**Hand-over after the knife makers' visit**

They hollow-grind blades and finish metal parts, and need a bench-mounted contact wheel belt grinder. The hollow they sell calls for a 508 mm (20 in) wheel. Belts are the common 2 x 72 in size, 50.8 x 1829 mm, and vary by 5 mm either way in length.

- **Work:** held by hand against the front of the wheel, pressed with up to 150 N. Blades need free room in front of the wheel and at its sides.
- **Belt speed:** 25 to 33 m/s at full speed, and adjustable downward.
- **Motor:** the type they already stock: 1.1 kW, 1,725 rpm, three-phase, NEMA 56C face (pilot 114.3, four bolts on 149.2), shaft 15.875, axis 88.9 above its feet. The wall socket gives 120 V single-phase, 20 A.
- **Bench:** four 3/8 in bolts on 184.15 x 196.85. The machine stands at the bench's right-hand end and may overhang that end. Wheel centre 200 to 300 mm above the bench top.
- **Space:** 650 wide x 900 deep in plan, with every lever in any position and the machine's own wiring included, mains cord aside.
- **Mass:** under 80 kg, so that two people can lift it into place.
- **Belt change:** without tools, both hands free for the belt, no more than 100 N on any control.
- **Centring:** the belt is centred by hand while running, and stays there.
- **Surroundings:** steel and abrasive dust all day.

We expect 150 machines a year. Works cost should stay under 2,500 dollars with motor and electrics, and tooling under 15,000 dollars in all.

The maker is a small machining and fabrication shop. Its lathe can't swing a 508 mm wheel, and it has no balancing equipment.

The designer's answer:

**What the wheel asks of the drive**

The motor gives 1100 W / 181 rad/s = 6.1 Nm. On its own shaft, a 508 wheel would run at π x 0.508 x 1725 / 60 = 46 m/s, far over 33. Slowing the motor electrically to 33 m/s leaves only 6.1 x 130 = 0.79 kW. So I gear down by belt: pulleys of 41.1 and 63.5 give 1.545, or 1,117 rpm and 29.7 m/s. I design the spindle for 9.6 Nm, which is 38 N of drag at the wheel's rim.

I choose a ribbed belt, ten PJ ribs. A classical V-belt wants a small pulley of about 75, hence a large one of 116, and the frame's nose has only 99 between its walls. The price is a hard-worked small pulley: 6.1 Nm at 20.5 radius is 297 N, or 30 N a rib, still to be checked against the belt maker's rating.

The socket is single-phase, so a bought variable frequency controller makes the three phases and sets the speed. It is sealed to IP65 against the dust.

**Where things stand**

With a 150 idler, the 1829 belt puts the idler 350 from the spindle: two straights of 301, 1,071 round the wheel and 155 round the idler make 1,827 along the belt's inner face. The frame must reach back that far anyway, so the motor goes at its rear end, 375 behind the spindle, on the side away from the wheel. A controller beside the motor would make the machine 651 wide before any wiring. I put it in front of the motor, on a 4 mm folded bracket sloped at 50 degrees toward the user.

The motor's feet stand on a 150 square steel tube. With the 10 mm base plate, that sets the spindle 150 + 88.9 + 10 = 249 above the bench. The belt then hangs 6 below the bench top, and runs 30 outside the base plate's right edge. The bench must end within 10 of that edge, which leaves 20 for a guard beside the belt. A welded bracket of 6 mm plate carries the frame's front. Its rear is bolted to the motor's face through a turned aluminium adapter.

**A frame that opens**

The drive belt is endless and runs between the spindle's two bearings, so with a closed frame, belt and pulley would have to go in through openings and the spindle be threaded through both. I split the frame along the belt's run into two A356 castings, each 41 deep with side walls of 9.5 to 12 mm. Sand casting suits 150 a year: patterns are cheap, and bosses and pads come with the metal. A pressure die for a half 517 long would eat the tooling budget. The foundry asks for 1 degree of draft outside, 2 inside, and 4 mm fillets, and the fitting faces get machining stock.

Two dowels line the halves up. The rear one enters a slot in the right half, so it sets height only and the scatter of the 332 between dowels doesn't matter. Each bearing housing has a spigot in a bored register. An error of 0.1 between the seats over 110 of bearing span is about 3 minutes of arc.

The frame slides on slots to tighten the drive belt. Its stud nuts are reached through a covered window.

**Spindle and wheel**

The C45 spindle runs in a 6205 at the wheel and a 6304 at the far end. The 6205 is held between collar and circlip; the 6304 floats in its housing. Abrasive belt and work together pull at most 490 N, 54.5 outside the 6205's middle. At the circlip groove beside that bearing this gives about 19 MPa. Turned shrouds keep grit off the sealed bearings, with 1 mm or less of gap round the turning part.

A solid aluminium wheel would weigh 25 kg. I cut it to an 11 mm web between hub and rim, about 7.8 kg, and without those 17 kg saved the machine would pass 80. It is milled from 6061 plate, since the lathe can't swing it. A cast wheel would make fewer chips, but its uneven walls leave more to balance.

The 12.5 neoprene tyre is vulcanised on, keyed in four grooves and trued to the bore. G6.3 at 117 rad/s allows 54 g mm per kg, so about 490 g mm for the 9 kg wheel; its heavy side is drilled to suit. The maker can neither swing nor balance the wheel, so I have one firm that covers wheels and rollers with rubber do it all: blast the rim, bond and true the tyre, and balance the wheel. Two pins drive the wheel, and a 5/8-18 nut clamps it. The front runs downward, so starting tends to tighten the nut.

**Belt tension and belt change**

A tension screw would need resetting for every belt and would keep a hand busy. I use a spring behind a slider that carries the idler. One millimetre of slide takes up 1.54 of belt, so 5 mm of scatter costs 3.2 of slide. The spring, 3.8 wire with eight active coils, has a rate of 7.95 N/mm. Pressed 35, it gives 278 N, and 253 to 304 N over the belts' scatter.

The idler hangs 70.5 to the side of the slide. With the shortest belt it is pulled with 304 x 350 / 314 = 339 N, which twists the slide with about 10.5 Nm. A round slide would turn, so I take a 45 square tube. The aluminium slider runs in it on four PTFE pads, which need no oil that would hold grit. Brass shims under the pads leave 0.1 of play.

For belt change, a bought toggle clamp with 25 of stroke crosses a 10 gap and pushes the slider in by 15. It comes to rest 6 degrees past dead centre, so the spring itself holds it and both hands are free. The spring then pushes with 398 N. On the full 12.5 crank, with the hand 69 out, that is 72 N at most before friction.

**Centring**

The idler is crowned by 0.8 and its shaft sits in a socket skewed by 1 degree in a round handle. A quarter turn either way tilts the idler 1 degree up or down. A pinch bolt holds the handle by friction, and lies in a groove so that the handle can't slide out.

**Making and building**

Brackets and plates are laser cut, welded where needed and powder coated, with no hard tooling. Pulleys, housings and shrouds are turned from free-cutting steel. Only the tyre and the bumper need rubber moulds.

Supports go on the base first, then the motor with its adapter and pulley, then the left half. The right half is built on the bench with spindle, bearings and large pulley. The belt is hung on the motor pulley, the spindle passed through it, and the frame closed. Idler mount, slider, handle and clamp follow, then controller, wheel and abrasive belt.

**Check against the note**

- Wheel 508 and belts 1829 ± 5: met; the slider has 10 of travel outward and needs under 5, counting the 2 between 1,827 and 1,829.
- Speed: met, 29.7 m/s; the lower range is to be tested.
- 150 N at the wheel: met in the spindle, where 19 MPa times 5 for the groove's notch is 95, against about 250 for C45 in rotating bending; stiffness of the whole is to be tested. The motor probably can't keep its speed, since 38 N of drag is only a quarter of that push and belts on steel usually drag more. The buyers must say whether they need full push at full speed; that would take a stronger motor and controller, and probably more than this socket gives.
- Free room at the wheel: met, its front is 192 ahead of the frame's nose, but only because belt and wheel run open.
- Guarding: missed. The model has no guard or work rest, and a finger can reach the belt. That is the design's most serious weakness. Before release, a guard of at most 5 kg must cover the idler, both straights and the wheel's rear and underside, leave the blade its room in front and at the sides, and open without tools for belt change. Still to be worked out are what carries it, how it closes the side toward the frame, where gooseneck and handle move with the idler, and how it clears the clamp's lever, whose grip swings in behind the belt when thrown.
- Motor face and bench pattern: met, drawn at 114.3 and 149.2, and 184.15 x 196.85. One bench bolt sits inside the motor's tube and is reached from its open rear.
- Supply: to be tested. About 1,450 W is 12 A at a power factor of one, and a plain rectifier, at about 0.6, draws 20, all that the socket gives. Before release I need the controller's input current, and one with power factor correction if it is too high.
- Wheel centre: met, 249.
- Space: met, about 560 x 800 with the conduit, and with the clamp's lever swung out to the rear.
- Mass: estimated at 71 kg, or up to 76 with the guard, to be weighed. That leaves 4 for the estimate's error.
- Belt change: no tools, hands free, met. The 72 N is to be tested with friction. The bumper's rubber may take up to 2.2 of the 15.
- Centring: 1 degree each way; whether friction holds the setting, yet lets the arm turn with 100 N or less, is to be tested.
- Dust: to be tested. The slider's stop slot is covered only from inside, by a pad.
- Cost: not costed, neither works cost nor the 15,000 of tooling; both need quotes. Sand castings, laser-cut plate and the bought clamp and controller serve it.

I also accept that a new drive belt means taking off the wheel and idler mount and opening the frame. Still open is that this belt is tightened by hand, without a jack screw: the frame must be held against more than 297 N while its nuts are tightened, so a screw should be added.

design.py (build123d, millimetres) builds the pieces and their assembly, and ends with product, the parts list, where each made piece names the folder of its shop programs. Part 1 of 2:

FILE: design.py
"""Contact wheel belt grinder: 508 mm wheel, 50.8 x 1829 mm belt, 1.1 kW, variable speed."""
from math import asin, cos, degrees, hypot, radians, sin, tan

from build123d import *


PITCH = {6: 1, 8: 1.25, 10: 1.5}
CLEAR = {6: 6.6, 8: 9, 10: 11}
WASHER = {6: (12, 6.4, 1.6), 8: (16, 8.4, 1.6), 10: (20, 10.5, 2)}  # ISO 7089
WASHER_T = {d: sizes[2] for d, sizes in WASHER.items()}
LOCK = {6: (6.1, 11.8, 1.6), 8: (8.2, 14.8, 2), 10: (10.2, 18.1, 2.2)}  # DIN 127, drawn pressed flat
LOCK_T = {d: sizes[2] for d, sizes in LOCK.items()}
CAP_HEAD = {6: (10, 5), 8: (13, 6)}  # ISO 4762
KEY_W, KEY_L, KEY_SUNK, KEY_ROOM = 4.76, 36.5, 2.7, 0.2  # ANSI B17.1, 3/16 in square
EDGE, PLAY, CLOSE_PLAY, BEARING_FIT, CLIP_PLAY, UNIT_PLAY = 0.5, 0.04, 0.02, 0.01, 0.1, 0.1
SHEET, BENT_T, SET_SCREW_L, DRILL_POINT = 3, 4, 8, 118
STEEL, FREE, SHAFT = "mild steel S235", "free-cutting steel 11SMnPb30", "steel C45"
STRONG, TOUGH = "structural steel S355", "alloy steel 42CrMo4"
ALLOY, CAST, BRASS, PTFE, NEOPRENE = "aluminium 6061-T6", "aluminium A356", "brass C260", "PTFE", "rubber CR"

# Base plate
BASE_T, BASE_X, BASE_Y, BASE_R = 10, (-286, 55), (71, 490), 25
BASE_BEVEL, NOTCH, NOTCH_R = 116, (-36, 107), 12
BENCH_AT, BENCH_PITCH = (-96, 248), (184.15, 196.85)  # 7.25 x 7.75 in pedestal pattern

# Motor, with NEMA 56C face, shaft and feet
PILOT_D, PILOT_H, FACE_PCD = 114.3, 3.2, 149.2
FACE_BOLT, FACE_PITCH, FACE_BOLT_L, FACE_TAPPED = 9.525, 25.4 / 16, 28.6, 14.3  # 3/8-16 UNC
SHAFT_D, SHAFT_L, SHAFT_HEIGHT = 15.875, 52.4, 88.9
SHAFT_SEAT, SHOULDER_D = 47.6, 20  # from the tip to the shoulder
FEET_PITCH, FEET_BACK, FEET_HOLE = (76.2, 123.8), 103.2, 8.7
FEET, FEET_T, SADDLE, SHAFT_IN, MOTOR_KEY_AT, FAN_D, FAN_L = (164, 102), 3, (80, 102, 16), 60, 33, 153, 31
MOTOR_X, MOTOR_Y, MOTOR_D, MOTOR_L, SHIELD_SEAM = -64, 375, 168, 255, 197
COWL_D, COWL_L, COWL_R, COWL_T, COWL_SCREWS_AT, GRILLE_ROW = 181, 43, 17, 2, 219, 13.8
BOX_SIZE, BOX_AT, BOX_R, BOX_SCREWS = (66, 98, 76), (-102, 0, -157), 7, (60, 82)
RATING_W, RATING_ARC, RATING_T, RATING_AT, RATING_RIVETS = 67, 118, 0.5, 75, 56
ELBOW_AT, CONDUIT_D = (-118, -79, -157), 18
CONDUIT_SEAT, FITTING_SEAT, CONDUIT_BORE, LEAD_D, TERMINALS = 30, 12, 15, 8, 42
ELBOW_DROP = -ELBOW_AT[1] - BOX_SIZE[1] / 2 + 1

# Motor support and adapter
STAND_W, STAND_L, STAND_WALL, STAND_R = 150, 190, 6, 12
STAND_X, STAND_Y = MOTOR_X - FEET_BACK, 366
STAND_BOLTS, STAND_BENCH_D = (63.5, 127), 13  # reached through the open rear end
AXIS_H = STAND_W + SHAFT_HEIGHT  # spindle and motor above the base plate
ADAPTER_D, ADAPTER_T = 175, 11
BOSS_D, ADAPTER_BORE, PILOT_DEPTH, STUD_PITCH, STUD_L, STUD_IN, STUD_THREAD = 112, 50, 5, 92, 45, 15, 26

# Frame: two castings that grow taller toward the motor
NOSE_R, DECK, TAPER, FRAME_HALF, WAIST, NOSE_PAD_R, MOTOR_PAD_R = 61.5, 60.5, 1.2, 41, 38.5, 63, 102
TAIL, TAIL_R, WALL, ROOM, DRAFT, CAST_FILLET, BOSS_BLEND = 456, 40, 12, 29, 1, 4, 6
FRAME_SCREWS = [(85, 51), (85, -51), (230, 0), (430, 46), (430, -46)]
DOWELS, DOWEL_IN, DOWEL_SLIP, DOWEL_DEPTH = [(-52, 0), (280, 0)], 11, 8.05, 12
DOWEL_FLOAT = 1  # the right half takes the rear dowel in a slot, which sets its height only
FRAME_BOSS_D, FRAME_SCREW_SEAT, FRAME_CBORE, FRAME_TAPPED, POST_BOSS_D, POST_BOSS_H = 20, 30, 15, 23, 23, 2.5
REGISTER_D, REGISTER_H = 58, 5  # H7/g6: centres each bearing housing in its half
BELT_TAKE_UP, PULLEY_HOLE, STUD_SLOT_W, NUT_SEAT_W = 14, 46, 12, 24
NUT_SEAT = ROOM + 1.5  # spot-faced into the cast wall: the stud nuts clamp the frame here
WINDOW, COVER, COVER_R, COVER_PITCH = (130, 44), (146, 86), 20, 66
FIXTURE_HOLES, FIXTURE_X, FIXTURE_TAPPED = (5, 25), 33, 12  # for an optional fixture arm
ADAPTER_H = -MOTOR_X - FRAME_HALF

# Support bracket
POST_T, POST_W, POST_Y, POST_H, FOOT_L = 6, 92, 133, 288, 112
GUSSET, GUSSET_LAND, POST_SLOT, FOOT_SLOT, BRACKET_SEAT = (88, 234), 4, (18, 10), (6, 10), 110
POST_BOLTS, POST_BOLTS_AT = (53, 58), (135, -4)
FOOT_BOLTS, FOOT_BOLTS_X = (38, 45), -117

# Spindle, its bearings and their housings
HOUSING_D, HOUSING_T, SHROUD_T, HOUSING_PCD, SHROUD_HOLE = 88, 25.5, 16, 72, 26
BEARING = (25, 33.6, 52, 15)  # 6205: bore, inner ring, outside, width
END_BEARING = (20, 30.4, *BEARING[2:])  # 6304: the spindle steps down toward the motor side
SEAT_DEPTH, HOUSING_BORE, SPIGOT_D, SPIGOT_H, SHROUD_RECESS, CBORE_D, CBORE = 18, 44, 51.8, 2.9, 2, 11, 7.5
SHROUD_THROAT, SHROUD_MOUTH = 21, 6
BEARING_X = FRAME_HALF + HOUSING_T - SEAT_DEPTH
COLLAR_X = BEARING_X + BEARING[3]
SPINDLE_D, SPINDLE_ENDS, CENTRE_D = BEARING[0], (-77, 150), 6
COLLAR_D, FLANGE_X, FLANGE_BORE, FLANGE_GRIP = 32, 70, 26, 0.05
END_FLOAT = 2  # the wheel side bearing locates the spindle; the end bearing slides in its housing
END_X = BEARING_X - END_FLOAT
NUT_D, NUT_PITCH, NUT_H, NUT_HOLE, RELIEF_D, RELIEF_W = 15.875, 25.4 / 18, 9.5, 16, 13.8, 3  # 5/8-18 UNF
CLIP, END_CLIP = (23.9, 31, 1.2), (19, 23.7, 1.2)  # DIN 471 25 and 20: groove, outside, thickness
FLANGE_D, FLANGE_T, FLANGE_HUB_D = 101, 12, 42
PIN_D, PIN_L, PIN_IN, PIN_HOLE, PIN_PITCH, FLANGE_LEAD = 8, 20, 8.5, 8.5, 74, 2
FLANGE_RELIEF_D, FLANGE_RELIEF, DISC_SPRING = 60, 1, (31.5, 16.3, 2)

# Drive: ISO 9982 PJ section
MOTOR_PULLEY_D, MOTOR_HUB_D, SPINDLE_PULLEY_D, SPINDLE_HUB_D = 41.1, 36, 63.5, 46
DRIVE_X, PULLEY_W, SPINDLE_HUB_L, PULLEY_SCREW_AT, SPINDLE_KEY_AT = -12, 28, 20, 23, 0
RIBS, RIB_PITCH, RIB_ANGLE, RIB_DEPTH, RIB_ROOT = 10, 2.34, 40, 2, 0.4
MOTOR_HUB_L = DRIVE_X - PULLEY_W / 2 - (MOTOR_X + SHAFT_L - SHAFT_SEAT)  # up to the shaft's shoulder
MOTOR_PULLEY = (MOTOR_PULLEY_D, MOTOR_HUB_D, MOTOR_HUB_L, SHAFT_D, (0, 90))  # the last: the angles of its set screws
SPINDLE_PULLEY = (SPINDLE_PULLEY_D, SPINDLE_HUB_D, SPINDLE_HUB_L, SPINDLE_D, (0,))

# Contact wheel: wheel and belt run open, with no guard or work rest
WHEEL_D, WHEEL_W, WHEEL_X, CORE_D, RIM_D, BELT_T = 508, 50.8, 110.5, 483, 457, 1
WEB_T, HUB_D, HUB_W, WHEEL_FILLET = 11, 120, 25, 6  # the outer face mirrors the inner
TYRE_KEYS, TYRE_KEY_W, TYRE_KEY_DEPTH, TYRE_KEY_PITCH = 4, 5, 2, 10  # grooves round the rim, which the rubber fills
# Each tyred and trued wheel is drilled on its heavy side, to ISO 21940 G6.3; angle and depth are those of one wheel
BALANCE_R, BALANCE_ANGLE, BALANCE_D, BALANCE_DEPTH = 211, -36, 18, 1
HUB_X = WHEEL_X - HUB_W / 2
ARBOR_END = HUB_X + HUB_W - 1  # inside the hub, so that the loose flange bears on the wheel alone

# Idler mount, measured along the frame's sloping top
PLATE_T, PLATE_X, PLATE_Y = 8, (-38.5, 63.5), (46, 378)
MOUNT_SCREW_X, MOUNT_SCREWS, SINK_D = 25, {-1: (60, 155, 364), 1: (60, 364)}, 18
GUIDE_W, GUIDE_WALL, GUIDE_R, GUIDE_X, GUIDE_Y, GUIDE_L = 45, 3, 4.5, 40, 76, 189
STOP_SLOT_W, STOP_TAPPED, SLIDE_IN, SLIDE_OUT = 15, 19, 18, 12

# Gooseneck and its spring
NECK_W, NECK_HEAD, NECK_RISE, NECK_TOP, NECK_FILLET, SLIT, PINCH_AT = 35, 40, 63.5, 26, 6.5, 3, 16
IDLER_Y, IDLER_Z = 314, DECK + PLATE_T + GUIDE_W / 2 + NECK_RISE
NECK_END, PAD, PAD_R, PAD_Y, PAD_HOLE, PAD_LEAD, POCKET_DEPTH, POCKET_PLAY = 152, (104, 30, 3.2), 4, 210, 14, 1, 1.5, 0.3
SHIMS = (0.05, 0.1, 0.25)  # stacked from 0 to 0.5 under each pad, until the tube leaves 0.1 of play
SHIM_T = SHIMS[-1]
SPRING_D, SPRING_WIRE, SPRING_COILS, SPRING_FREE, SPRING_SEAT = 36, 3.8, 8, 108, (37, 13, 3)
SPRING_L = NECK_END - SPRING_SEAT[2] - GUIDE_Y

# Tracking handle, arm and idler
HANDLE_D, HANDLE_ENDS, KNURL_L, RINGS, RING_W, RING_DEPTH, HANDLE_SCREW_AT = 32, (-82, 39), 60, 4, 1, 0.6, 30
SKEW, SOCKET_DEPTH, GROOVE_R, ARM_SWING = 1, 28, 4.25, (-95.5, 131.5)
ARM_L, ARM_W, ARM_T, ARM_EYE_D, ARM_AT, ARM_LEAN, ARM_EDGE = 151, 23, 12.7, 45, -66.5, 11, 1.5
ARM_TAIL, ARM_SCREW_AT, ARM_SLIT, ARM_BLEND, ARM_CORNER = (20, 38), 28, 1.5, 8, 3
DIMPLES, DIMPLE_D, DIMPLE_FIRST, DIMPLE_PITCH = 5, 13, 48.5, 22.2
IDLER_D, IDLER_RIM_D, IDLER_HUB_D, IDLER_HUB_W, IDLER_WEB, IDLER_FILLET = 150, 133, 48, 45, 16, 8
CROWN, IDLER_BORE, FLAT_W, FLAT_AT = 0.8, 30, 8.2, 6.5
IDLER_X = WHEEL_X - GUIDE_X
IDLER_SHAFT_ENDS = (HANDLE_ENDS[1] - SOCKET_DEPTH - IDLER_X, 27)  # it stands on the socket's floor
IDLER_BEARING, IDLER_CLIP = (15, 21.4, 35, 11), (14.3, 20, 1)  # 6202 and DIN 471 15
IDLER_SEAT = IDLER_BEARING[2] - 2 * BEARING_FIT  # N7: the turning outer rings are tight
IDLER_JOURNAL = IDLER_BEARING[0] - BEARING_FIT  # g6: the standing inner rings slide on, between circlips

# Toggle clamp, its bracket and bumper
ANGLE_W, ANGLE_H, ANGLE_FOOT, ANGLE_R, ANGLE_X, ANGLE_Y = 63, 42, 28, 6, 32, 386
ANGLE_SCREW_PITCH, ANGLE_SCREW_AT, TOGGLE_Z, NOSE_HOLE = 49, 20, 24, 20.5
NOSE_D, NOSE_PITCH, NOSE_L, NOSE_NUT, PLUNGER_D, PLUNGER_OUT = 20, 1.5, 27, (27, 6), 11, 28
PIVOT_Y, CRANK, LINK, PAST_CENTRE, RIVET_D, SPACER_D = 51, 12.5, 27, 6, 5, 9
BODY_HALF, STRAP_W, STRAP_T, LINK_Z, RIVET_HEAD, PLUNGER_TAPPED = 8, 11, 2.5, 12, (9, 13.5, 15.5), 18
FORK, LEVER_L, GRIP_AT, GRIP = (18, 30), 90, 33, (7.5, 10, 72)
BUMPER_D, BUMPER_H, BUMPER_FLOOR, BUMPER_RECESS, FENDER = 26, 12, 5, 16, (24, 8.4, 2)
SLEEVE = (10, 8.2, BUMPER_FLOOR)  # lets the screw clamp through steel

# Controller and its bracket
DESK_X, DESK_Y, DESK_W, DESK_SLOPE, DESK_FOOT, DESK_L = -221, 34, 136, 50, 218, 280
DESK_SCREWS = [(-53, 162), (-53, 204), (56, 56), (56, 204)]
DESK_SLOT_AT, DESK_SLOT_L, DESK_CUT_OUT = 31, 18, 30
DRIVE_AT, CASE, CASE_R, FINS, FIN_PITCH, FIN_H, RIB_W = 150.5, (182, 218), 5, 13, 10, 6, 3
LUG_PITCH, LUG_SPAN, LUG_W, LUG_H, LUG_T, LUG_SLOPE = (25, 234), 249, 50, 34, 4, 62
LID_Z, LID_T, LID_SCREWS, HINGE_PITCH, KNUCKLE_W = 95, 9, (162, 198), 134, 6
LID_FOOT, LID_TOP, PANEL = (171, 206, 17), (166, 198, 14), (114, 190, 12)  # width, height, corner
FACE_Z, PANEL_Z, PANEL_X, FLUTES, FLUTES_X, FLUTE_PITCH = 153, 152, 22.5, 7, -58, 6.6
KNOB_D, KNOB_H, KNOB_STEM, KNOB_IN, DIAL_R, TICKS, TICK_ANGLE, FIRST_TICK = 19, 17, 6.35, 12, 17, 11, 30, -60
PANEL_PLUG, LAMP, LID_SCREW = (19, 6, 12, 5), (6, 2, 5, 4), (9, 3.5, 4, 14)  # head, its height, stem, its length
SWITCH_D, SWITCH_Z, SWITCH_THROW = 10, 4, 15
KNOB_AT, SWITCH_AT, PLUGS_AT, LAMPS_AT = (22, 40), (49, -3), [(-6, -3), (22, -3), (56, -68)], [(67, 67), (67, 59)]
PORT_D, NPT, PORT_DEPTH, NIPPLE_L = 21.3, 25.4 / 14, 12, 10  # 1/2 NPT conduit entries
PORT_PITCH, PORT_Z, ENTRY_PLUG, GLAND_NUT = 51, 67, (38, 3, PORT_D, 8), (27, 19)
CORD_D, CORD_DROP, CLAMP_D, CLAMP_H, CLAMP_SCREWS = 10, 17, 28, 26, [(0, -12), (0, 12)]
MAINS_Y, MAINS_W, MAINS_L = 175, 28, 36
PORT_Y = -CASE[1] / 2 + 2

SIDE = Location(Plane.YZ)  # x rearward, y up, z toward the wheel
FLIP, UP, FORWARD = Rot(180, 0, 0), Rot(-90, 0, 0), Rot(90, 0, 0)
SKEWED = Pos(0, 0, IDLER_X) * Rot(0, SKEW, 0)  # the idler's middle, on the handle


def grid(pitch, at=(0, 0)):
    return [(at[0] + i * pitch[0] / 2, at[1] + j * pitch[1] / 2) for i, j in ((-1, -1), (1, -1), (1, 1), (-1, 1))]


def polar(r, angle):
    return r * cos(radians(angle)), r * sin(radians(angle))


FACE_HOLES = [polar(FACE_PCD / 2, a) for a in range(45, 360, 90)]
STUDS = [(-STUD_PITCH / 2, 0), (STUD_PITCH / 2, 0)]
PINS = [(0, -PIN_PITCH / 2), (0, PIN_PITCH / 2)]
HOUSING_SCREWS = [polar(HOUSING_PCD / 2, a) for a in (0, 120, 240)]
SHROUD_SCREWS = [polar(HOUSING_PCD / 2, a) for a in (60, 180, 300)]
NOSE_HOLES = [(0, -HOUSING_PCD / 2), (0, HOUSING_PCD / 2)]
CLIPS_AT = [Pos(0, 0, BEARING_X) * FLIP, Pos(0, 0, DRIVE_X + PULLEY_W / 2 + SPINDLE_HUB_L)]  # at the bearing, at the pulley
END_CLIP_AT = FLIP * Pos(0, 0, END_X + END_BEARING[3])
TYRE_KEYS_AT = [(k - (TYRE_KEYS - 1) / 2) * TYRE_KEY_PITCH - TYRE_KEY_W / 2 for k in range(TYRE_KEYS)]
COVER_SCREWS = [(MOTOR_Y, -COVER_PITCH / 2), (MOTOR_Y, COVER_PITCH / 2)]
STAND_HOLES = grid(STAND_BOLTS, (STAND_X, STAND_Y))
FEET_HOLES = grid(FEET_PITCH, (0, MOTOR_Y - STAND_Y))
FOOT_HOLES = grid(FOOT_BOLTS, (FOOT_BOLTS_X, POST_Y))
DESK_HOLES = [(DESK_X + x, DESK_Y + y) for x, y in DESK_SCREWS]
BENCH_HOLES = grid(BENCH_PITCH, BENCH_AT)
DESK_CUT_OUT_AT = (BENCH_HOLES[0][0] - DESK_X, BENCH_HOLES[0][1] - DESK_Y)
STAND_BENCH_AT = (BENCH_HOLES[3][0] - STAND_X, BENCH_HOLES[3][1] - STAND_Y)
POST_HOLES = [(x, -y) for x, y in grid(POST_BOLTS, POST_BOLTS_AT)]
PLATE_HOLES = [(side * MOUNT_SCREW_X, y) for side, row in MOUNT_SCREWS.items() for y in row]
ANGLE_SCREWS = [(side * ANGLE_SCREW_PITCH / 2, -ANGLE_SCREW_AT) for side in (-1, 1)]
ANGLE_HOLES = [(ANGLE_X + x, ANGLE_Y + y) for x, y in ANGLE_SCREWS]
DIMPLES_AT = [(0, DIMPLE_FIRST + k * DIMPLE_PITCH) for k in range(DIMPLES)]
DIMPLE_DEPTH = DIMPLE_D / 2 / tan(radians(DRILL_POINT / 2))


# Features that many pieces share

def disc(d, z0, z1, at=((0, 0),), mode=Mode.ADD):
    with Locations(*at), Locations((0, 0, (z0 + z1) / 2)):
        Cylinder(d / 2, abs(z1 - z0), mode=mode)


def bore(d, z0, z1, at=((0, 0),)):
    disc(d, z0, z1, at, Mode.SUBTRACT)


def hexagon(across, z0, z1, mode=Mode.ADD):
    with BuildSketch(Plane.XY.offset(z0)) as section:
        RegularPolygon(across / 2, 6, major_radius=False)
    extrude(section.sketch, z1 - z0, mode=mode)


def rims(builder, d, *heights):
    """The round edges of that diameter at those heights."""
    return [e for e in builder.edges().filter_by(GeomType.CIRCLE)
            if abs(2 * e.radius - d) < 1e-3 and any(abs(e.arc_center.Z - z) < 1e-3 for z in heights)]


def make_ring(outside, inside, height):
    with BuildPart() as ring:
        disc(outside, 0, height)
        bore(inside, 0, height)
    return ring.part


def square_tube(width, wall, radius, length):
    with BuildPart() as tube:
        with BuildSketch(Plane.XZ):
            RectangleRounded(width, width, radius)
            RectangleRounded(width - 2 * wall, width - 2 * wall, radius - wall, mode=Mode.SUBTRACT)
        extrude(amount=length / 2, both=True)
    return tube.part


def make_cap(width, radius):
    with BuildPart() as cap:
        with BuildSketch():
            RectangleRounded(width, width, radius)
        extrude(amount=SHEET)
    return cap.part


def bent_sheet(width, foot, leg, angle):
    """A foot along +y and a leg that rises at the angle, both measured from their outer faces' corner."""
    with BuildPart() as sheet:
        with BuildSketch(Plane.YZ) as section:
            (y, z), (dy, dz), inner = polar(leg, angle), polar(BENT_T, angle - 90), (BENT_T / tan(radians(angle / 2)), BENT_T)
            Polygon((0, 0), (foot, 0), (foot, BENT_T), inner, (y + dy, z + dz), (y, z), align=None)
            fillet(section.vertices().sort_by_distance(inner)[0], BENT_T)
            fillet(section.vertices().sort_by_distance((0, 0))[0], 2 * BENT_T)
        extrude(amount=width / 2, both=True)
    return sheet.part


def recesses(hub_d, hub_w, rim_d, web, radius):
    """What is cut out of both faces of a wheel."""
    with BuildPart() as room:
        with BuildSketch(Plane.XZ) as section:
            Polygon((0, hub_w / 2), (hub_d / 2, hub_w / 2), (hub_d / 2, web / 2), (rim_d / 2, web / 2),
                    (rim_d / 2, WHEEL_W), (0, WHEEL_W), align=None)
            fillet(section.vertices().group_by(Axis.Y)[0], radius)
        revolve()
        mirror(about=Plane.XY)
    return room.part


# Base and supports

def make_base_plate():
    (left, right), (front, rear) = BASE_X, BASE_Y
    with BuildPart() as plate:
        with BuildSketch() as plan:
            Polygon((left, rear), (left, front + BASE_BEVEL), (left + BASE_BEVEL, front), (NOTCH[0], front),
                    NOTCH, (right, NOTCH[1]), (right, rear), align=None)
            fillet([v for v in plan.vertices() if v.X != NOTCH[0]], BASE_R)
            fillet([v for v in plan.vertices() if v.X == NOTCH[0]], NOTCH_R)
        extrude(amount=BASE_T)
        bore(CLEAR[10], 0, BASE_T, BENCH_HOLES)
        bore(8, 0, BASE_T, STAND_HOLES + FOOT_HOLES)
        bore(6, 0, BASE_T, DESK_HOLES)
    return plate.part


def make_motor_support():
    with BuildPart() as support:
        add(square_tube(STAND_W, STAND_WALL, STAND_R, STAND_L))
        bore(CLEAR[8], 0, STAND_W, FEET_HOLES)
        bore(CLEAR[8], 0, -STAND_W, grid(STAND_BOLTS))
        bore(STAND_BENCH_D, 0, -STAND_W, [STAND_BENCH_AT])  # passes a bench bolt
    return support.part

def make_bracket_foot():
    with BuildPart() as foot:
        with BuildSketch():
            Rectangle(FOOT_L, POST_W, align=(Align.MAX, Align.CENTER))
            with Locations(*grid(FOOT_BOLTS, (FOOT_BOLTS_X + WAIST, 0))):
                SlotCenterToCenter(*FOOT_SLOT, mode=Mode.SUBTRACT)
        extrude(amount=POST_T)
    return foot.part

def make_bracket_upright():
    with BuildPart() as upright:
        with BuildSketch():
            Rectangle(POST_W, POST_H, align=(Align.CENTER, Align.MIN))
            with Locations(*grid(POST_BOLTS, (0, AXIS_H + POST_BOLTS_AT[1] - POST_T))):
                SlotCenterToCenter(*POST_SLOT, mode=Mode.SUBTRACT)
        extrude(amount=POST_T)
    return upright.part


def make_bracket_gusset():
    (length, height), land = GUSSET, GUSSET_LAND
    with BuildPart() as gusset:
        with BuildSketch():
            Polygon((0, 0), (0, height), (-land, height), (-length, land), (-length, 0), align=None)
        extrude(amount=POST_T)
    return gusset.part


def make_controller_bracket():
    with BuildPart() as bracket:
        add(bent_sheet(DESK_W, DESK_FOOT, DESK_L, DESK_SLOPE))
        bore(CLEAR[6], 0, BENT_T, DESK_SCREWS)
        bore(DESK_CUT_OUT, 0, BENT_T, [DESK_CUT_OUT_AT])  # clears a bench bolt
        with BuildSketch(Plane.XY.rotated((DESK_SLOPE, 0, 0))):
            with Locations(*grid(LUG_PITCH, (0, DRIVE_AT))):
                Circle(CLEAR[6] / 2)
            with Locations((0, DESK_SLOT_AT)):
                SlotOverall(DESK_SLOT_L, CLEAR[6], rotation=90)
        extrude(amount=-BENT_T, mode=Mode.SUBTRACT)
    return bracket.part


# Frame and drive

def frame_outline():
    tail = NOSE_R / cos(radians(TAPER)) + TAIL * tan(radians(TAPER))
    with BuildSketch() as outline:
        with BuildLine():
            nose = CenterArc((0, 0), NOSE_R, 90 + TAPER, 180 - 2 * TAPER)
            FilletPolyline(nose @ 1, (TAIL, -tail), (TAIL, tail), nose @ 0, radius=TAIL_R)
        make_face()
    return outline.sketch


def frame_room(side, stock=0):
    """The cored room for the drive belt."""
    with BuildPart() as room:
        with BuildSketch():
            offset(frame_outline(), -WALL)
            with Locations(*FRAME_SCREWS, *DOWELS):
                Circle(FRAME_BOSS_D / 2, mode=Mode.SUBTRACT)
            offset(amount=-BOSS_BLEND)
            offset(amount=BOSS_BLEND)
        extrude(amount=ROOM + stock)
        draft(room.faces().filter_by(Plane.XY, reverse=True), Plane.XY, 2 * DRAFT)
        fillet(room.edges().group_by(Axis.Z)[-1], CAST_FILLET)
        if side < 0:  # bosses for the support bracket's bolts
            height = POST_BOSS_H + stock
            with Locations((0, 0, ROOM - POST_BOSS_H)), Locations(*POST_HOLES):
                Cone(POST_BOSS_D / 2 - height, POST_BOSS_D / 2, height, align=None, mode=Mode.SUBTRACT)
    return room.part


def frame_body(outline, stock=0):
    """Either half from outside, joint face down, with that much stock on joint and pads."""
    with BuildPart() as body:
        extrude(outline, FRAME_HALF + 2 * stock, taper=DRAFT)
        with BuildPart(mode=Mode.SUBTRACT) as waist:
            with Locations((0, 0, WAIST + stock + WALL / 2)):
                Box(2 * MOTOR_Y, 4 * NOSE_R, WALL)
                for x, r in ((0, NOSE_PAD_R), (MOTOR_Y, MOTOR_PAD_R)):
                    with Locations((x, 0)):
                        Cone(r, r - WALL / 4, WALL, mode=Mode.SUBTRACT)
            fillet(waist.edges().filter_by(GeomType.CIRCLE).group_by(Axis.Z)[0], FRAME_HALF - WAIST)
    return body.part


def deck(side):
    """The machined top of a half: x rearward, z out of the metal."""
    return Plane(Rot(0, 0, side * TAPER) * Pos(0, side * DECK, MOUNT_SCREW_X) * Rot(-side * 90, 0, 0))


def fixture_holes(side):
    """Under the nose, with z out of the metal."""
    return [Pos(x, -side * NOSE_R, FIXTURE_X) * Rot(side * 90, 0, 0) for x in FIXTURE_HOLES]


def frame_half(side):
    with BuildPart() as half:
        add(frame_body(frame_outline()))
        add(frame_room(side), mode=Mode.SUBTRACT)
        split(bisect_by=deck(side), keep=Keep.BOTTOM)
        bore(8, 0, -WALL - 2, [deck(side).location * Pos(x, 0) for x in MOUNT_SCREWS[side]])
        bore(6, 1, -FIXTURE_TAPPED, fixture_holes(side))
        bore(REGISTER_D, 0, FRAME_HALF)
        bore(CLEAR[6], 0, FRAME_HALF, NOSE_HOLES)  # bolt the casting down for boring; the housing covers them
        bore(6, 0, FRAME_HALF, HOUSING_SCREWS + SHROUD_SCREWS)
    return half.part


def make_frame_left():
    with BuildPart() as half:
        add(frame_half(-1))
        bore(PIN_D, 0, DOWEL_DEPTH, DOWELS)
        bore(8, 0, FRAME_TAPPED, FRAME_SCREWS)
        bore(8, 0, FRAME_HALF, POST_HOLES)
        with BuildSketch(Pos(MOTOR_Y, 0)):
            SlotCenterToCenter(STUD_PITCH + BELT_TAKE_UP, NUT_SEAT_W)
        extrude(amount=NUT_SEAT, mode=Mode.SUBTRACT)
        with BuildSketch(Pos(MOTOR_Y, 0)):
            SlotCenterToCenter(BELT_TAKE_UP, PULLEY_HOLE)
            with Locations(*STUDS):
                SlotCenterToCenter(BELT_TAKE_UP, STUD_SLOT_W)
        extrude(amount=FRAME_HALF, mode=Mode.SUBTRACT)
    return half.part


def dowel_slot():
    with BuildSketch() as slot, Locations(DOWELS[1]):
        SlotCenterToCenter(DOWEL_FLOAT, DOWEL_SLIP)
    return slot.sketch


def make_frame_right():
    with BuildPart() as half:
        add(frame_half(1))
        bore(DOWEL_SLIP, 0, DOWEL_DEPTH, DOWELS[:1])
        extrude(dowel_slot(), DOWEL_DEPTH, mode=Mode.SUBTRACT)
        bore(CLEAR[8], 0, FRAME_HALF, FRAME_SCREWS)
        bore(FRAME_CBORE, FRAME_SCREW_SEAT, FRAME_HALF, FRAME_SCREWS)
        bore(6, 0, FRAME_HALF, COVER_SCREWS)
        with BuildSketch(Pos(MOTOR_Y, 0)):
            SlotOverall(*WINDOW)
        extrude(amount=FRAME_HALF, mode=Mode.SUBTRACT)
    return half.part


def make_cover_plate():
    with BuildPart() as cover:
        with BuildSketch():
            RectangleRounded(*COVER, COVER_R)
        extrude(amount=SHEET)
        bore(CLEAR[6], 0, SHEET, [(0, y) for _, y in COVER_SCREWS])
    return cover.part


def make_motor_adapter():
    with BuildPart() as adapter:
        disc(ADAPTER_D, 0, ADAPTER_T)
        disc(BOSS_D, ADAPTER_T, ADAPTER_H)
        chamfer(rims(adapter, ADAPTER_D, 0, ADAPTER_T) + rims(adapter, BOSS_D, ADAPTER_H), EDGE)
        bore(PILOT_D, 0, PILOT_DEPTH)
        bore(ADAPTER_BORE, 0, ADAPTER_H)
        bore(CLEAR[10], 0, ADAPTER_T, FACE_HOLES)
        bore(10, 0, ADAPTER_H, STUDS)
    return adapter.part


def rib_grooves(d):
    """The section of a pulley's grooves, across its axis."""
    with BuildSketch() as grooves:
        with Locations(((d - RIB_DEPTH) / 2, 0)), GridLocations(0, RIB_PITCH, 1, RIBS):
            Trapezoid(RIB_ROOT + 2 * RIB_DEPTH * tan(radians(RIB_ANGLE / 2)), RIB_DEPTH, 90 - RIB_ANGLE / 2, rotation=90)
    return grooves.sketch


def key_top(shaft):
    return shaft / 2 - KEY_SUNK + KEY_W


def make_pulley(d, hub, hub_length, shaft, screws):
    start, end = -PULLEY_W / 2, PULLEY_W / 2 + hub_length
    with BuildPart() as pulley:
        disc(d, start, -start)
        disc(hub, start, end)
        chamfer(rims(pulley, d, start, -start) + rims(pulley, hub, end), EDGE)
        revolve(Plane.XZ * rib_grooves(d), mode=Mode.SUBTRACT)
        bore(shaft, start, end)
        Box(key_top(shaft) + KEY_ROOM, KEY_W + PLAY, 2 * end, align=(Align.MIN, Align.CENTER, Align.CENTER), mode=Mode.SUBTRACT)
        bore(8, 0, hub, [Rot(0, 0, a) * Pos(0, 0, PULLEY_SCREW_AT) * SIDE for a in screws])
    return pulley.part


def make_spindle():
    (left, right), journal = SPINDLE_ENDS, END_BEARING[0]
    with BuildPart() as spindle:
        disc(journal - PLAY, left, -END_X)
        disc(journal + BEARING_FIT, -END_X - END_BEARING[3], -END_X)
        disc(SPINDLE_D - CLOSE_PLAY, -END_X, BEARING_X)
        disc(SPINDLE_D + BEARING_FIT, BEARING_X, COLLAR_X)
        disc(COLLAR_D, COLLAR_X, FLANGE_X)
        disc(FLANGE_BORE + FLANGE_GRIP, FLANGE_X, HUB_X - 1 - FLANGE_LEAD)
        with Locations((0, 0, HUB_X - 1 - FLANGE_LEAD)):
            Cone((FLANGE_BORE + FLANGE_GRIP) / 2, (SPINDLE_D - PLAY) / 2, FLANGE_LEAD, align=None)
        disc(SPINDLE_D - PLAY, HUB_X - 1, ARBOR_END)
        disc(RELIEF_D, ARBOR_END, ARBOR_END + RELIEF_W)
        disc(NUT_D, ARBOR_END + RELIEF_W, right)
        chamfer(rims(spindle, journal - PLAY, left) + rims(spindle, SPINDLE_D - CLOSE_PLAY, -END_X), EDGE / 2)
        chamfer(rims(spindle, SPINDLE_D - PLAY, ARBOR_END) + rims(spindle, NUT_D, right), 2 * EDGE)
        for place, (groove, _, clip) in zip((*CLIPS_AT, END_CLIP_AT), (CLIP, CLIP, END_CLIP)):
            add(place * make_ring(COLLAR_D, groove, clip + CLIP_PLAY), mode=Mode.SUBTRACT)
        with Locations(Pos(0, 0, left), Pos(0, 0, right) * FLIP):  # 60 degree centres
            Cone(CENTRE_D / 2, 0, CENTRE_D * cos(radians(30)), align=None, mode=Mode.SUBTRACT)
        with BuildSketch(Plane.YZ.offset(SPINDLE_D / 2 - KEY_SUNK)):
            with Locations((0, SPINDLE_KEY_AT)):
                SlotOverall(KEY_L, KEY_W, rotation=90)
        extrude(amount=KEY_W, mode=Mode.SUBTRACT)
    return spindle.part


def make_spindle_flange():
    length = HUB_X - FLANGE_X
    with BuildPart() as flange:
        disc(FLANGE_D, 0, FLANGE_T)
        disc(FLANGE_HUB_D, 0, length)
        bore(FLANGE_BORE, 0, length)
        chamfer(rims(flange, FLANGE_D, 0, FLANGE_T) + rims(flange, FLANGE_HUB_D, length) + rims(flange, FLANGE_BORE, length), EDGE)
        bore(CBORE_D, 0, FLANGE_T, SHROUD_SCREWS)  # the shroud's screws go in through these
        bore(PIN_D, 0, PIN_IN + EDGE, PINS)  # blind, so that the wheel shuts the pins in
    return flange.part


def make_wheel_flange():  # alike on both faces, so that it clamps either way round
    with BuildPart() as flange:
        disc(FLANGE_D, 0, FLANGE_T)
        chamfer(rims(flange, FLANGE_D, 0, FLANGE_T), EDGE)
        bore(NUT_HOLE, 0, FLANGE_T)
        bore(FLANGE_RELIEF_D, -FLANGE_RELIEF, FLANGE_RELIEF, [(0, 0, 0), (0, 0, FLANGE_T)])
    return flange.part


def make_bearing_housing(hole):
    with BuildPart() as housing:
        disc(HOUSING_D, 0, HOUSING_T)
        disc(REGISTER_D - CLOSE_PLAY, -REGISTER_H, 0)
        bore(hole, -REGISTER_H, HOUSING_T)
        bore(BEARING[2], HOUSING_T - SEAT_DEPTH, HOUSING_T)
        chamfer(rims(housing, HOUSING_D, 0, HOUSING_T) + rims(housing, BEARING[2], HOUSING_T), EDGE)
        chamfer(housing.edges().group_by(Axis.Z)[0], EDGE)
        bore(CLEAR[6], 0, HOUSING_T, HOUSING_SCREWS + SHROUD_SCREWS)
        bore(CBORE_D, HOUSING_T - CBORE, HOUSING_T, HOUSING_SCREWS)
    return housing.part


def make_shroud(hole):
    with BuildPart() as shroud:
        disc(HOUSING_D, 0, SHROUD_T)
        chamfer(rims(shroud, HOUSING_D, 0, SHROUD_T), EDGE)
        disc(SPIGOT_D, -SPIGOT_H, 0)
        bore(HOUSING_BORE, -SPIGOT_H, SHROUD_RECESS)
        bore(hole, 0, SHROUD_T)
        bore(SHROUD_HOLE, SHROUD_T - SHROUD_MOUTH, SHROUD_T)
        bore(CLEAR[6], 0, SHROUD_T, SHROUD_SCREWS)
        bore(CBORE_D, SHROUD_T - CBORE, SHROUD_T, SHROUD_SCREWS)
    return shroud.part


def wheel_core():
    """The contact wheel before it is tyred and balanced."""
    with BuildPart() as core:
        disc(CORE_D, -WHEEL_W / 2, WHEEL_W / 2)
        add(recesses(HUB_D, HUB_W, RIM_D, WEB_T, WHEEL_FILLET), mode=Mode.SUBTRACT)
        for z in TYRE_KEYS_AT:
            add(Pos(0, 0, z) * make_ring(WHEEL_D, CORE_D - 2 * TYRE_KEY_DEPTH, TYRE_KEY_W), mode=Mode.SUBTRACT)
        bore(SPINDLE_D, -HUB_W, HUB_W)
        bore(PIN_HOLE, -HUB_W, 0, PINS)  # drive pin holes
    return core.part


def make_contact_wheel():
    with BuildPart() as wheel:
        add(wheel_core())
        with Locations((*polar(BALANCE_R, BALANCE_ANGLE), BALANCE_DEPTH - WEB_T / 2)):  # balancing spot
            bore(BALANCE_D, -BALANCE_DEPTH, 0)
            Cone(BALANCE_D / 2, 0, BALANCE_D / 2 * tan(radians(90 - DRILL_POINT / 2)), align=None, mode=Mode.SUBTRACT)
    return wheel.part


def make_tyre():
    with BuildPart() as tyre:
        add(make_ring(WHEEL_D, CORE_D, WHEEL_W))
        for z in TYRE_KEYS_AT:
            add(Pos(0, 0, WHEEL_W / 2 + z) * make_ring(CORE_D, CORE_D - 2 * TYRE_KEY_DEPTH, TYRE_KEY_W))
    return tyre.part


# Tensioner and tracking

def make_mount_plate():
    with BuildPart() as plate:
        with Locations((PLATE_X[0], PLATE_Y[0])):
            Box(PLATE_X[1] - PLATE_X[0], PLATE_Y[1] - PLATE_Y[0], PLATE_T, align=Align.MIN)
        with Locations((0, 0, PLATE_T)), Locations(*PLATE_HOLES):
            CounterSinkHole(CLEAR[8] / 2, SINK_D / 2, counter_sink_angle=90)
        bore(6, 0, PLATE_T, ANGLE_HOLES)
    return plate.part


def stop_slot():
    """The slot that ends the gooseneck's travel, from the tube's middle. A pad covers it from inside."""
    with BuildSketch() as slot:
        with Locations((PAD_Y + (SLIDE_OUT - SLIDE_IN) / 2 - GUIDE_Y - GUIDE_L / 2, 0)):
            SlotOverall(SLIDE_IN + SLIDE_OUT + CAP_HEAD[8][0], STOP_SLOT_W)
    return slot.sketch


def make_guide_tube():
    with BuildPart() as tube:
        add(square_tube(GUIDE_W, GUIDE_WALL, GUIDE_R, GUIDE_L))
        extrude(Plane.YZ * stop_slot(), GUIDE_W, mode=Mode.SUBTRACT)
    return tube.part


def pad_seats():
    """The floors of the gooseneck's four pockets."""
    return [Pos(PAD_Y - IDLER_Y, -NECK_RISE) * Rot(a, 0, 0) * Pos(0, 0, NECK_W / 2 - POCKET_DEPTH) for a in range(0, 360, 90)]


def pad_pocket():
    return RectangleRounded(PAD[0] + POCKET_PLAY, PAD[1] + POCKET_PLAY, PAD_R)


def gooseneck_outline():
    end, head, low, high = NECK_END - IDLER_Y, NECK_HEAD / 2, -NECK_RISE - NECK_W / 2, -NECK_RISE + NECK_W / 2
    with BuildSketch() as outline:
        Polygon((end, low), (head, low), (head, NECK_TOP), (-head, NECK_TOP), (-head, high), (end, high), align=None)
        fillet(outline.vertices().sort_by_distance((-head, high))[0], NECK_FILLET)
    return outline.sketch


def make_gooseneck():
    with BuildPart() as neck:
        extrude(gooseneck_outline(), NECK_W / 2, both=True)
        bore(HANDLE_D, -NECK_W, NECK_W)
        Box(SLIT, NECK_TOP, NECK_W, align=(Align.CENTER, Align.MIN, Align.CENTER), mode=Mode.SUBTRACT)
        bore(2 * GROOVE_R, -NECK_HEAD, NECK_HEAD, [Pos(0, PINCH_AT) * SIDE])  # breaks into the bore: the bolt lies in the handle's groove
        bore(8, -STOP_TAPPED, 0, pad_seats()[:1])
        with BuildSketch(*pad_seats()):
            pad_pocket()
        extrude(amount=POCKET_DEPTH, mode=Mode.SUBTRACT)
    return neck.part


def pad_outline():
    with BuildSketch() as outline:
        RectangleRounded(*PAD[:2], PAD_R)
        Circle(PAD_HOLE / 2, mode=Mode.SUBTRACT)  # passes the stop screw's head
    return outline.sketch


def make_glide_pad():
    with BuildPart() as pad:
        extrude(pad_outline(), PAD[2])
        with BuildSketch(Plane.XZ), Locations((0, PAD[2])), GridLocations(PAD[0], 0, 2, 1):  # lead-ins
            RegularPolygon(PAD_LEAD, 4)
        extrude(amount=PAD[1], both=True, mode=Mode.SUBTRACT)
    return pad.part


def make_shim():
    with BuildPart() as shim:
        extrude(pad_outline(), SHIM_T)
    return shim.part


def make_tension_spring():
    return make_ring(SPRING_D, SPRING_D - 2 * SPRING_WIRE, SPRING_L)


def make_tracking_handle():
    (left, right), d = HANDLE_ENDS, HANDLE_D - PLAY
    with BuildPart() as handle:
        disc(d, left, right)
        chamfer(rims(handle, d, left, right), 2 * EDGE)
        with BuildSketch(Plane.XZ):
            with Locations((PINCH_AT, 0)):
                Circle(GROOVE_R)
            with Locations((d / 2, left + KNURL_L / 2)), GridLocations(0, KNURL_L / (RINGS + 1), 1, RINGS):
                Rectangle(2 * RING_DEPTH, RING_W)
        revolve(mode=Mode.SUBTRACT)
        bore(IDLER_BEARING[0], IDLER_SHAFT_ENDS[0], 0, [SKEWED])
        bore(8, 0, d, [handle_screw()])
    return handle.part

def handle_screw():
    """On the idler's axis, with z toward the set screw."""
    return SKEWED * Pos(0, 0, HANDLE_SCREW_AT - IDLER_X) * Rot(0, -90, 0)

def arm_outline():
    with BuildSketch() as outline:
        Circle(ARM_EYE_D / 2)
        Rectangle(ARM_W, ARM_L, align=(Align.CENTER, Align.MIN))
        Rectangle(*ARM_TAIL, align=(Align.CENTER, Align.MAX))
        fillet([v for v in outline.vertices() if 1 < abs(v.Y) < ARM_EYE_D / 2], ARM_BLEND)
        fillet([v for v in outline.vertices() if abs(v.Y) > ARM_TAIL[1] - 1], ARM_CORNER)
    return outline.sketch


def make_tracking_arm():
    screw = [Pos(0, -ARM_SCREW_AT) * SIDE]
    with BuildPart() as arm:
        extrude(arm_outline(), ARM_T / 2, both=True)
        fillet(arm.faces().filter_by(Plane.XY).edges(), ARM_EDGE)
        bore(HANDLE_D, -ARM_T, ARM_T)
        Box(ARM_SLIT, ARM_L, ARM_T, align=(Align.CENTER, Align.MAX, Align.CENTER), mode=Mode.SUBTRACT)
        bore(CLEAR[6], 0, ARM_W, screw)
        bore(6, 0, -ARM_W, screw)
        with Locations(*DIMPLES_AT), Locations(Pos(0, 0, -ARM_T / 2), Pos(0, 0, ARM_T / 2) * FLIP):
            Cone(DIMPLE_D / 2, 0, DIMPLE_DEPTH, align=None, mode=Mode.SUBTRACT)
    return arm.part


def make_idler_shaft():
    (left, right), (groove, _, clip), d, seat = IDLER_SHAFT_ENDS, IDLER_CLIP, IDLER_BEARING[0], IDLER_HUB_W / 2
    with BuildPart() as shaft:
        disc(d - PLAY, left, right)
        chamfer(rims(shaft, d - PLAY, left, right), EDGE)
        disc(IDLER_JOURNAL, -seat, seat)
        with Locations(Pos(0, 0, seat), Pos(0, 0, -seat) * FLIP):
            add(make_ring(2 * d, groove, clip + CLIP_PLAY), mode=Mode.SUBTRACT)
        with Locations((-FLAT_AT, 0, HANDLE_SCREW_AT - IDLER_X)):  # the set screw sits between this flat's shoulders
            Box(d, d, FLAT_W, align=(Align.MAX, Align.CENTER, Align.CENTER), mode=Mode.SUBTRACT)
    return shaft.part


def make_idler_wheel():
    edge, half = IDLER_D / 2 - CROWN, WHEEL_W / 2
    with BuildPart() as wheel:
        with BuildSketch(Plane.XZ):
            with BuildLine():
                ThreePointArc((edge, -half), (IDLER_D / 2, 0), (edge, half))
                Polyline((edge, half), (IDLER_BORE / 2, half), (IDLER_BORE / 2, -half), (edge, -half))
            make_face()
        revolve()
        add(recesses(IDLER_HUB_D, IDLER_HUB_W, IDLER_RIM_D, IDLER_WEB, IDLER_FILLET), mode=Mode.SUBTRACT)
        bore(IDLER_SEAT, IDLER_HUB_W / 2 - IDLER_BEARING[3], half, [Pos(), FLIP])
        chamfer(rims(wheel, IDLER_SEAT, -IDLER_HUB_W / 2, IDLER_HUB_W / 2), EDGE)
    return wheel.part


def make_toggle_bracket():
    with BuildPart() as bracket:
        add(bent_sheet(ANGLE_W, ANGLE_FOOT, ANGLE_H, 90), rotation=(0, 0, 180))
        fillet(bracket.edges().filter_by(Axis.Y).group_by(Axis.Z)[-1], ANGLE_R)
        bore(CLEAR[6], 0, BENT_T, ANGLE_SCREWS)
        bore(NOSE_HOLE, 0, BENT_T, [Pos(GUIDE_X - ANGLE_X, 0, TOGGLE_Z) * FORWARD])
    return bracket.part


def make_bumper():
    with BuildPart() as bumper:
        Cone(BUMPER_D / 2, BUMPER_D / 2 - 1, BUMPER_H, align=None)
        fillet(bumper.edges().sort_by(Axis.Z)[-1], 1.5)
        bore(SLEEVE[0], 0, BUMPER_H)
        bore(BUMPER_RECESS, BUMPER_FLOOR, BUMPER_H)
    return bumper.part


# Bought units, drawn from outside

def grille():
    """A sixth of the fan grille: rows of three, five and seven triangular vents."""
    step = GRILLE_ROW * tan(radians(30))
    vents = [Pos(k * step, GRILLE_ROW * (row + (6.4 - 2 * ((k + row) % 2)) / 6)) * Rot(0, 0, 180 * (k + row) - 90)
             for row in (1, 2, 3) for k in range(-row, row + 1)]
    with BuildPart() as sector:
        with BuildSketch(Plane.XY.offset(-MOTOR_L)), Locations(*vents):
            RegularPolygon(GRILLE_ROW / 2, 3)
        extrude(amount=COWL_T)
    return sector.part


def screw_head():
    """A slotted head with a collar, on the motor's cowl and terminal box."""
    disc(9, -1, 1)
    disc(7, 1, 3.5)
    with Locations((0, 0, 3.5)):
        Box(1.2, 8, 3, rotation=(0, 0, 40), mode=Mode.SUBTRACT)


def make_motor():
    cowl, vents = COWL_L - MOTOR_L, grille()
    with BuildPart() as motor:
        disc(COWL_D, -MOTOR_L, cowl)
        fillet(rims(motor, COWL_D, -MOTOR_L), COWL_R)
        bore(FAN_D, COWL_T - MOTOR_L, FAN_L - MOTOR_L)
        with PolarLocations(0, 3), Locations(Pos(0, COWL_D / 2, -COWL_SCREWS_AT) * UP):
            screw_head()
        disc(MOTOR_D, cowl, 0)
        with BuildSketch(Plane.XZ.rotated((0, 0, 180 - RATING_ARC / 2))), Locations((MOTOR_D / 2, -RATING_AT)):  # rating plate
            Rectangle(2 * RATING_T, RATING_W)
        revolve(revolution_arc=RATING_ARC)
        disc(4, 0, 1.5, [Rot(0, 0, 180 + a) * Pos(MOTOR_D / 2, 0, -RATING_AT) * SIDE for a in (-RATING_RIVETS, RATING_RIVETS)])
        with Locations((0, 0, -SHIELD_SEAM)):
            add(make_ring(COWL_D, MOTOR_D - 2, 1), mode=Mode.SUBTRACT)
        disc(PILOT_D - PLAY, 0, PILOT_H)
        bore(SHOULDER_D + UNIT_PLAY, -SHAFT_IN, PILOT_H)
        bore(FACE_BOLT, -FACE_TAPPED, 0, FACE_HOLES)
        with Locations(Pos(0, -SHAFT_HEIGHT, -FEET_BACK) * UP):
            Box(*FEET, FEET_T, align=(Align.CENTER, Align.CENTER, Align.MIN))
            Box(*SADDLE, align=(Align.CENTER, Align.CENTER, Align.MIN))
            bore(FEET_HOLE, 0, FEET_T, grid(FEET_PITCH[::-1]))
        depth, height, width = BOX_SIZE
        lid = Pos(BOX_AT) * Rot(0, -90, 0) * Pos(0, 0, depth / 2)
        for inset, thickness in ((0, 3), (2, depth)):  # terminal box
            with BuildSketch(lid):
                RectangleRounded(width - inset, height - inset, BOX_R)
            extrude(amount=-thickness)
        with Locations(lid), Locations(*grid(BOX_SCREWS)):
            screw_head()
        bore(PORT_D, 0, TERMINALS, [Pos(ELBOW_AT) * UP])
        with PolarLocations(0, 6):
            add(vents, mode=Mode.SUBTRACT)
    return motor.part


def make_motor_shaft():
    with BuildPart() as shaft:
        disc(SHOULDER_D, UNIT_PLAY - SHAFT_IN, SHAFT_L - SHAFT_SEAT)
        disc(SHAFT_D, 0, SHAFT_L)
        add(Pos(SHAFT_D / 2 - KEY_SUNK, 0, MOTOR_KEY_AT) * SIDE * make_key(), mode=Mode.SUBTRACT)
    return shaft.part


def octagon(width, height, corner):
    with BuildSketch() as plan:
        Rectangle(width, height)
        chamfer(plan.vertices(), corner)
    return plan.sketch


def port(k):
    """One of the controller's three cable entries, with z outward."""
    return Pos(k * PORT_PITCH, PORT_Y, PORT_Z) * FORWARD


def make_controller():
    (width, height), flange = CASE, LID_Z + LID_T
    with BuildPart() as case:
        for inset, z0, z1 in ((height + 2 * PORT_Y, FIN_H, LID_Z), (0, LID_Z, flange)):
            with BuildSketch(Plane.XY.offset(z0)):
                RectangleRounded(width - inset, height - inset, CASE_R)
            extrude(amount=z1 - z0)
        loft([Pos(0, 0, flange) * octagon(*LID_FOOT), Pos(0, 0, FACE_Z) * octagon(*LID_TOP)])
        extrude(Pos(PANEL_X, 0, FACE_Z) * octagon(*PANEL), PANEL_Z - FACE_Z, mode=Mode.SUBTRACT)
        with Locations((FLUTES_X, 0, FACE_Z)), GridLocations(FLUTE_PITCH, 0, FLUTES, 1):
            Box(RIB_W, height, 4, mode=Mode.SUBTRACT)
        with Locations((0, 0, FIN_H / 2)), GridLocations(FIN_PITCH, 0, FINS, 1):
            Box(RIB_W, -2 * PORT_Y, FIN_H)
        with BuildSketch(Plane.YZ):
            Trapezoid(LUG_SPAN, LUG_H, LUG_SLOPE, align=(Align.CENTER, Align.MIN))
        extrude(amount=LUG_W / 2, both=True)
        with Locations((0, 0, LUG_T + LUG_H / 2)), GridLocations(0, LUG_H - 2 * PORT_Y, 1, 2):
            Box(LUG_W - 2 * RIB_W, LUG_H, LUG_H, mode=Mode.SUBTRACT)
        bore(CLEAR[6], 0, LUG_T, grid(LUG_PITCH))
        with Locations((-width / 2, 0, LID_Z)), GridLocations(0, HINGE_PITCH, 1, 2):
            with Locations((0, 0, 3)):
                Box(18, KNUCKLE_W, 24)
            with Locations((-3, 0, -6)), GridLocations(0, 2 * KNUCKLE_W + 1, 1, 2):
                Box(12, KNUCKLE_W, 11)
            disc(3, -10, 10, [Pos(-5, 0, -5) * UP])
        with Locations((0, 0, PANEL_Z)):
            with Locations(KNOB_AT), PolarLocations(DIAL_R, TICKS, FIRST_TICK, TICKS * TICK_ANGLE):
                Box(4, 1, 1, mode=Mode.SUBTRACT)
            bore(KNOB_STEM + UNIT_PLAY, -KNOB_IN, 0, [KNOB_AT])
            for (*_, stem, length), at in ((PANEL_PLUG, PLUGS_AT), (LAMP, LAMPS_AT)):
                bore(stem, -length, 0, at)
            with Locations(SWITCH_AT):
                add(make_nut(SWITCH_D + 2 * UNIT_PLAY, 16, 5))
                bore(SWITCH_D + 2 * UNIT_PLAY, -2, 0)
        bore(LID_SCREW[2], flange - LID_SCREW[3] - 2, flange, grid(LID_SCREWS))
        bore(PORT_D, -PORT_DEPTH, 0, [port(k) for k in (-1, 0, 1)])
    return case.part


def make_speed_knob():
    with BuildPart() as knob:
        disc(KNOB_D, 3, KNOB_H)
        chamfer(rims(knob, KNOB_D, KNOB_H), 1)
        with PolarLocations(KNOB_D / 2 + 1.5, 8):
            bore(5, 3, KNOB_H)
        disc(KNOB_D - 5, KNOB_H, KNOB_H + EDGE)  # cap
        disc(KNOB_D + 4, 0.3, 3)
        disc(KNOB_STEM, UNIT_PLAY - KNOB_IN, 1)
        with Locations((-7, -8, 3)):  # pointer
            Box(1, 4, 2, rotation=(0, 0, -40), mode=Mode.SUBTRACT)
    return knob.part


def make_switch_toggle():
    with BuildPart() as toggle:
        Sphere(SWITCH_D / 2)
        Cone(4, 3.5, 14, align=None)
        with Locations((0, 0, 14)):
            Sphere(4)
    return toggle.part


def make_dome(d, height, stem, length):
    """A domed head on a stem: hole plug, lamp, or the blank of a screw."""
    with BuildPart() as dome:
        with BuildSketch(Plane.XZ):
            with BuildLine():
                Polyline((0, height), (0, -length), (stem / 2, -length), (stem / 2, 0), (d / 2, 0), (d / 2, EDGE))
                TangentArc((0, height), (d / 2, EDGE), tangent=(1, 0))
            make_face()
        revolve()
    return dome.part


def make_lid_screw():
    with BuildPart() as screw:
        add(make_dome(*LID_SCREW))
        with Locations((0, 0, LID_SCREW[1])):
            Box(10, 1.2, 4, rotation=(0, 0, -45), mode=Mode.SUBTRACT)
    return screw.part


def make_conduit_fitting():
    with BuildPart() as fitting:
        disc(PORT_D, -NIPPLE_L, 0)
        disc(GLAND_NUT[0] + 2, 0, 1.5)  # sealing ring
        hexagon(GLAND_NUT[0], 1.5, 4)
        add(Pos(0, 0, 6) * make_nut(CONDUIT_D, *GLAND_NUT))
        disc(PORT_D + 2, 4, FITTING_SEAT)
        bore(CONDUIT_BORE, -NIPPLE_L, FITTING_SEAT)
    return fitting.part


def make_conduit_elbow():
    with BuildPart() as elbow:
        Sphere(13)
        disc(24, 0, CONDUIT_SEAT)
        add(Pos(0, 0, 24) * make_nut(CONDUIT_D, *GLAND_NUT))
        disc(25, 0, ELBOW_DROP, [FORWARD])
        disc(PORT_D, 0, ELBOW_DROP + NIPPLE_L, [FORWARD])
        Sphere(CONDUIT_BORE / 2 + 1, mode=Mode.SUBTRACT)
        bore(CONDUIT_BORE, 0, TERMINALS, [Pos(), FORWARD])
    return elbow.part


def make_cord_clamp():
    outlet = Pos(0, 0, CORD_DROP) * Rot(0, -90, 0)
    with BuildPart() as clamp:
        disc(CLAMP_D, 0, CLAMP_H)
        fillet(rims(clamp, CLAMP_D, CLAMP_H), 8)
        disc(PORT_D, -NIPPLE_L, 0)
        disc(17, 0, CLAMP_D, [outlet])
        with Locations((-21, 0, CORD_DROP + 2)):
            Box(10, 34, 3)
            disc(8, 0, 5, CLAMP_SCREWS)
            disc(3.5, -15, 0, CLAMP_SCREWS)
        bore(CORD_D, 0, CLAMP_D, [outlet])
        bore(CONDUIT_BORE, -NIPPLE_L, CORD_DROP)
        bore(2 * CORD_D + 1, 3, CLAMP_H - 3.5)
    return clamp.part


def make_mains_plug():  # NEMA 5-20P
    with BuildPart() as plug:
        with BuildSketch():
            RectangleRounded(MAINS_W, MAINS_W, 5)
        extrude(amount=MAINS_L)
        with Locations((0, 3, MAINS_L)):
            with Locations(Pos(-6.35, 0, 8), Pos(6.35, 0, 8) * Rot(0, 0, 90)):
                Box(1.5, 6.35, 16)
            disc(4.8, 0, 20, [(0, -12)])
    return plug.part
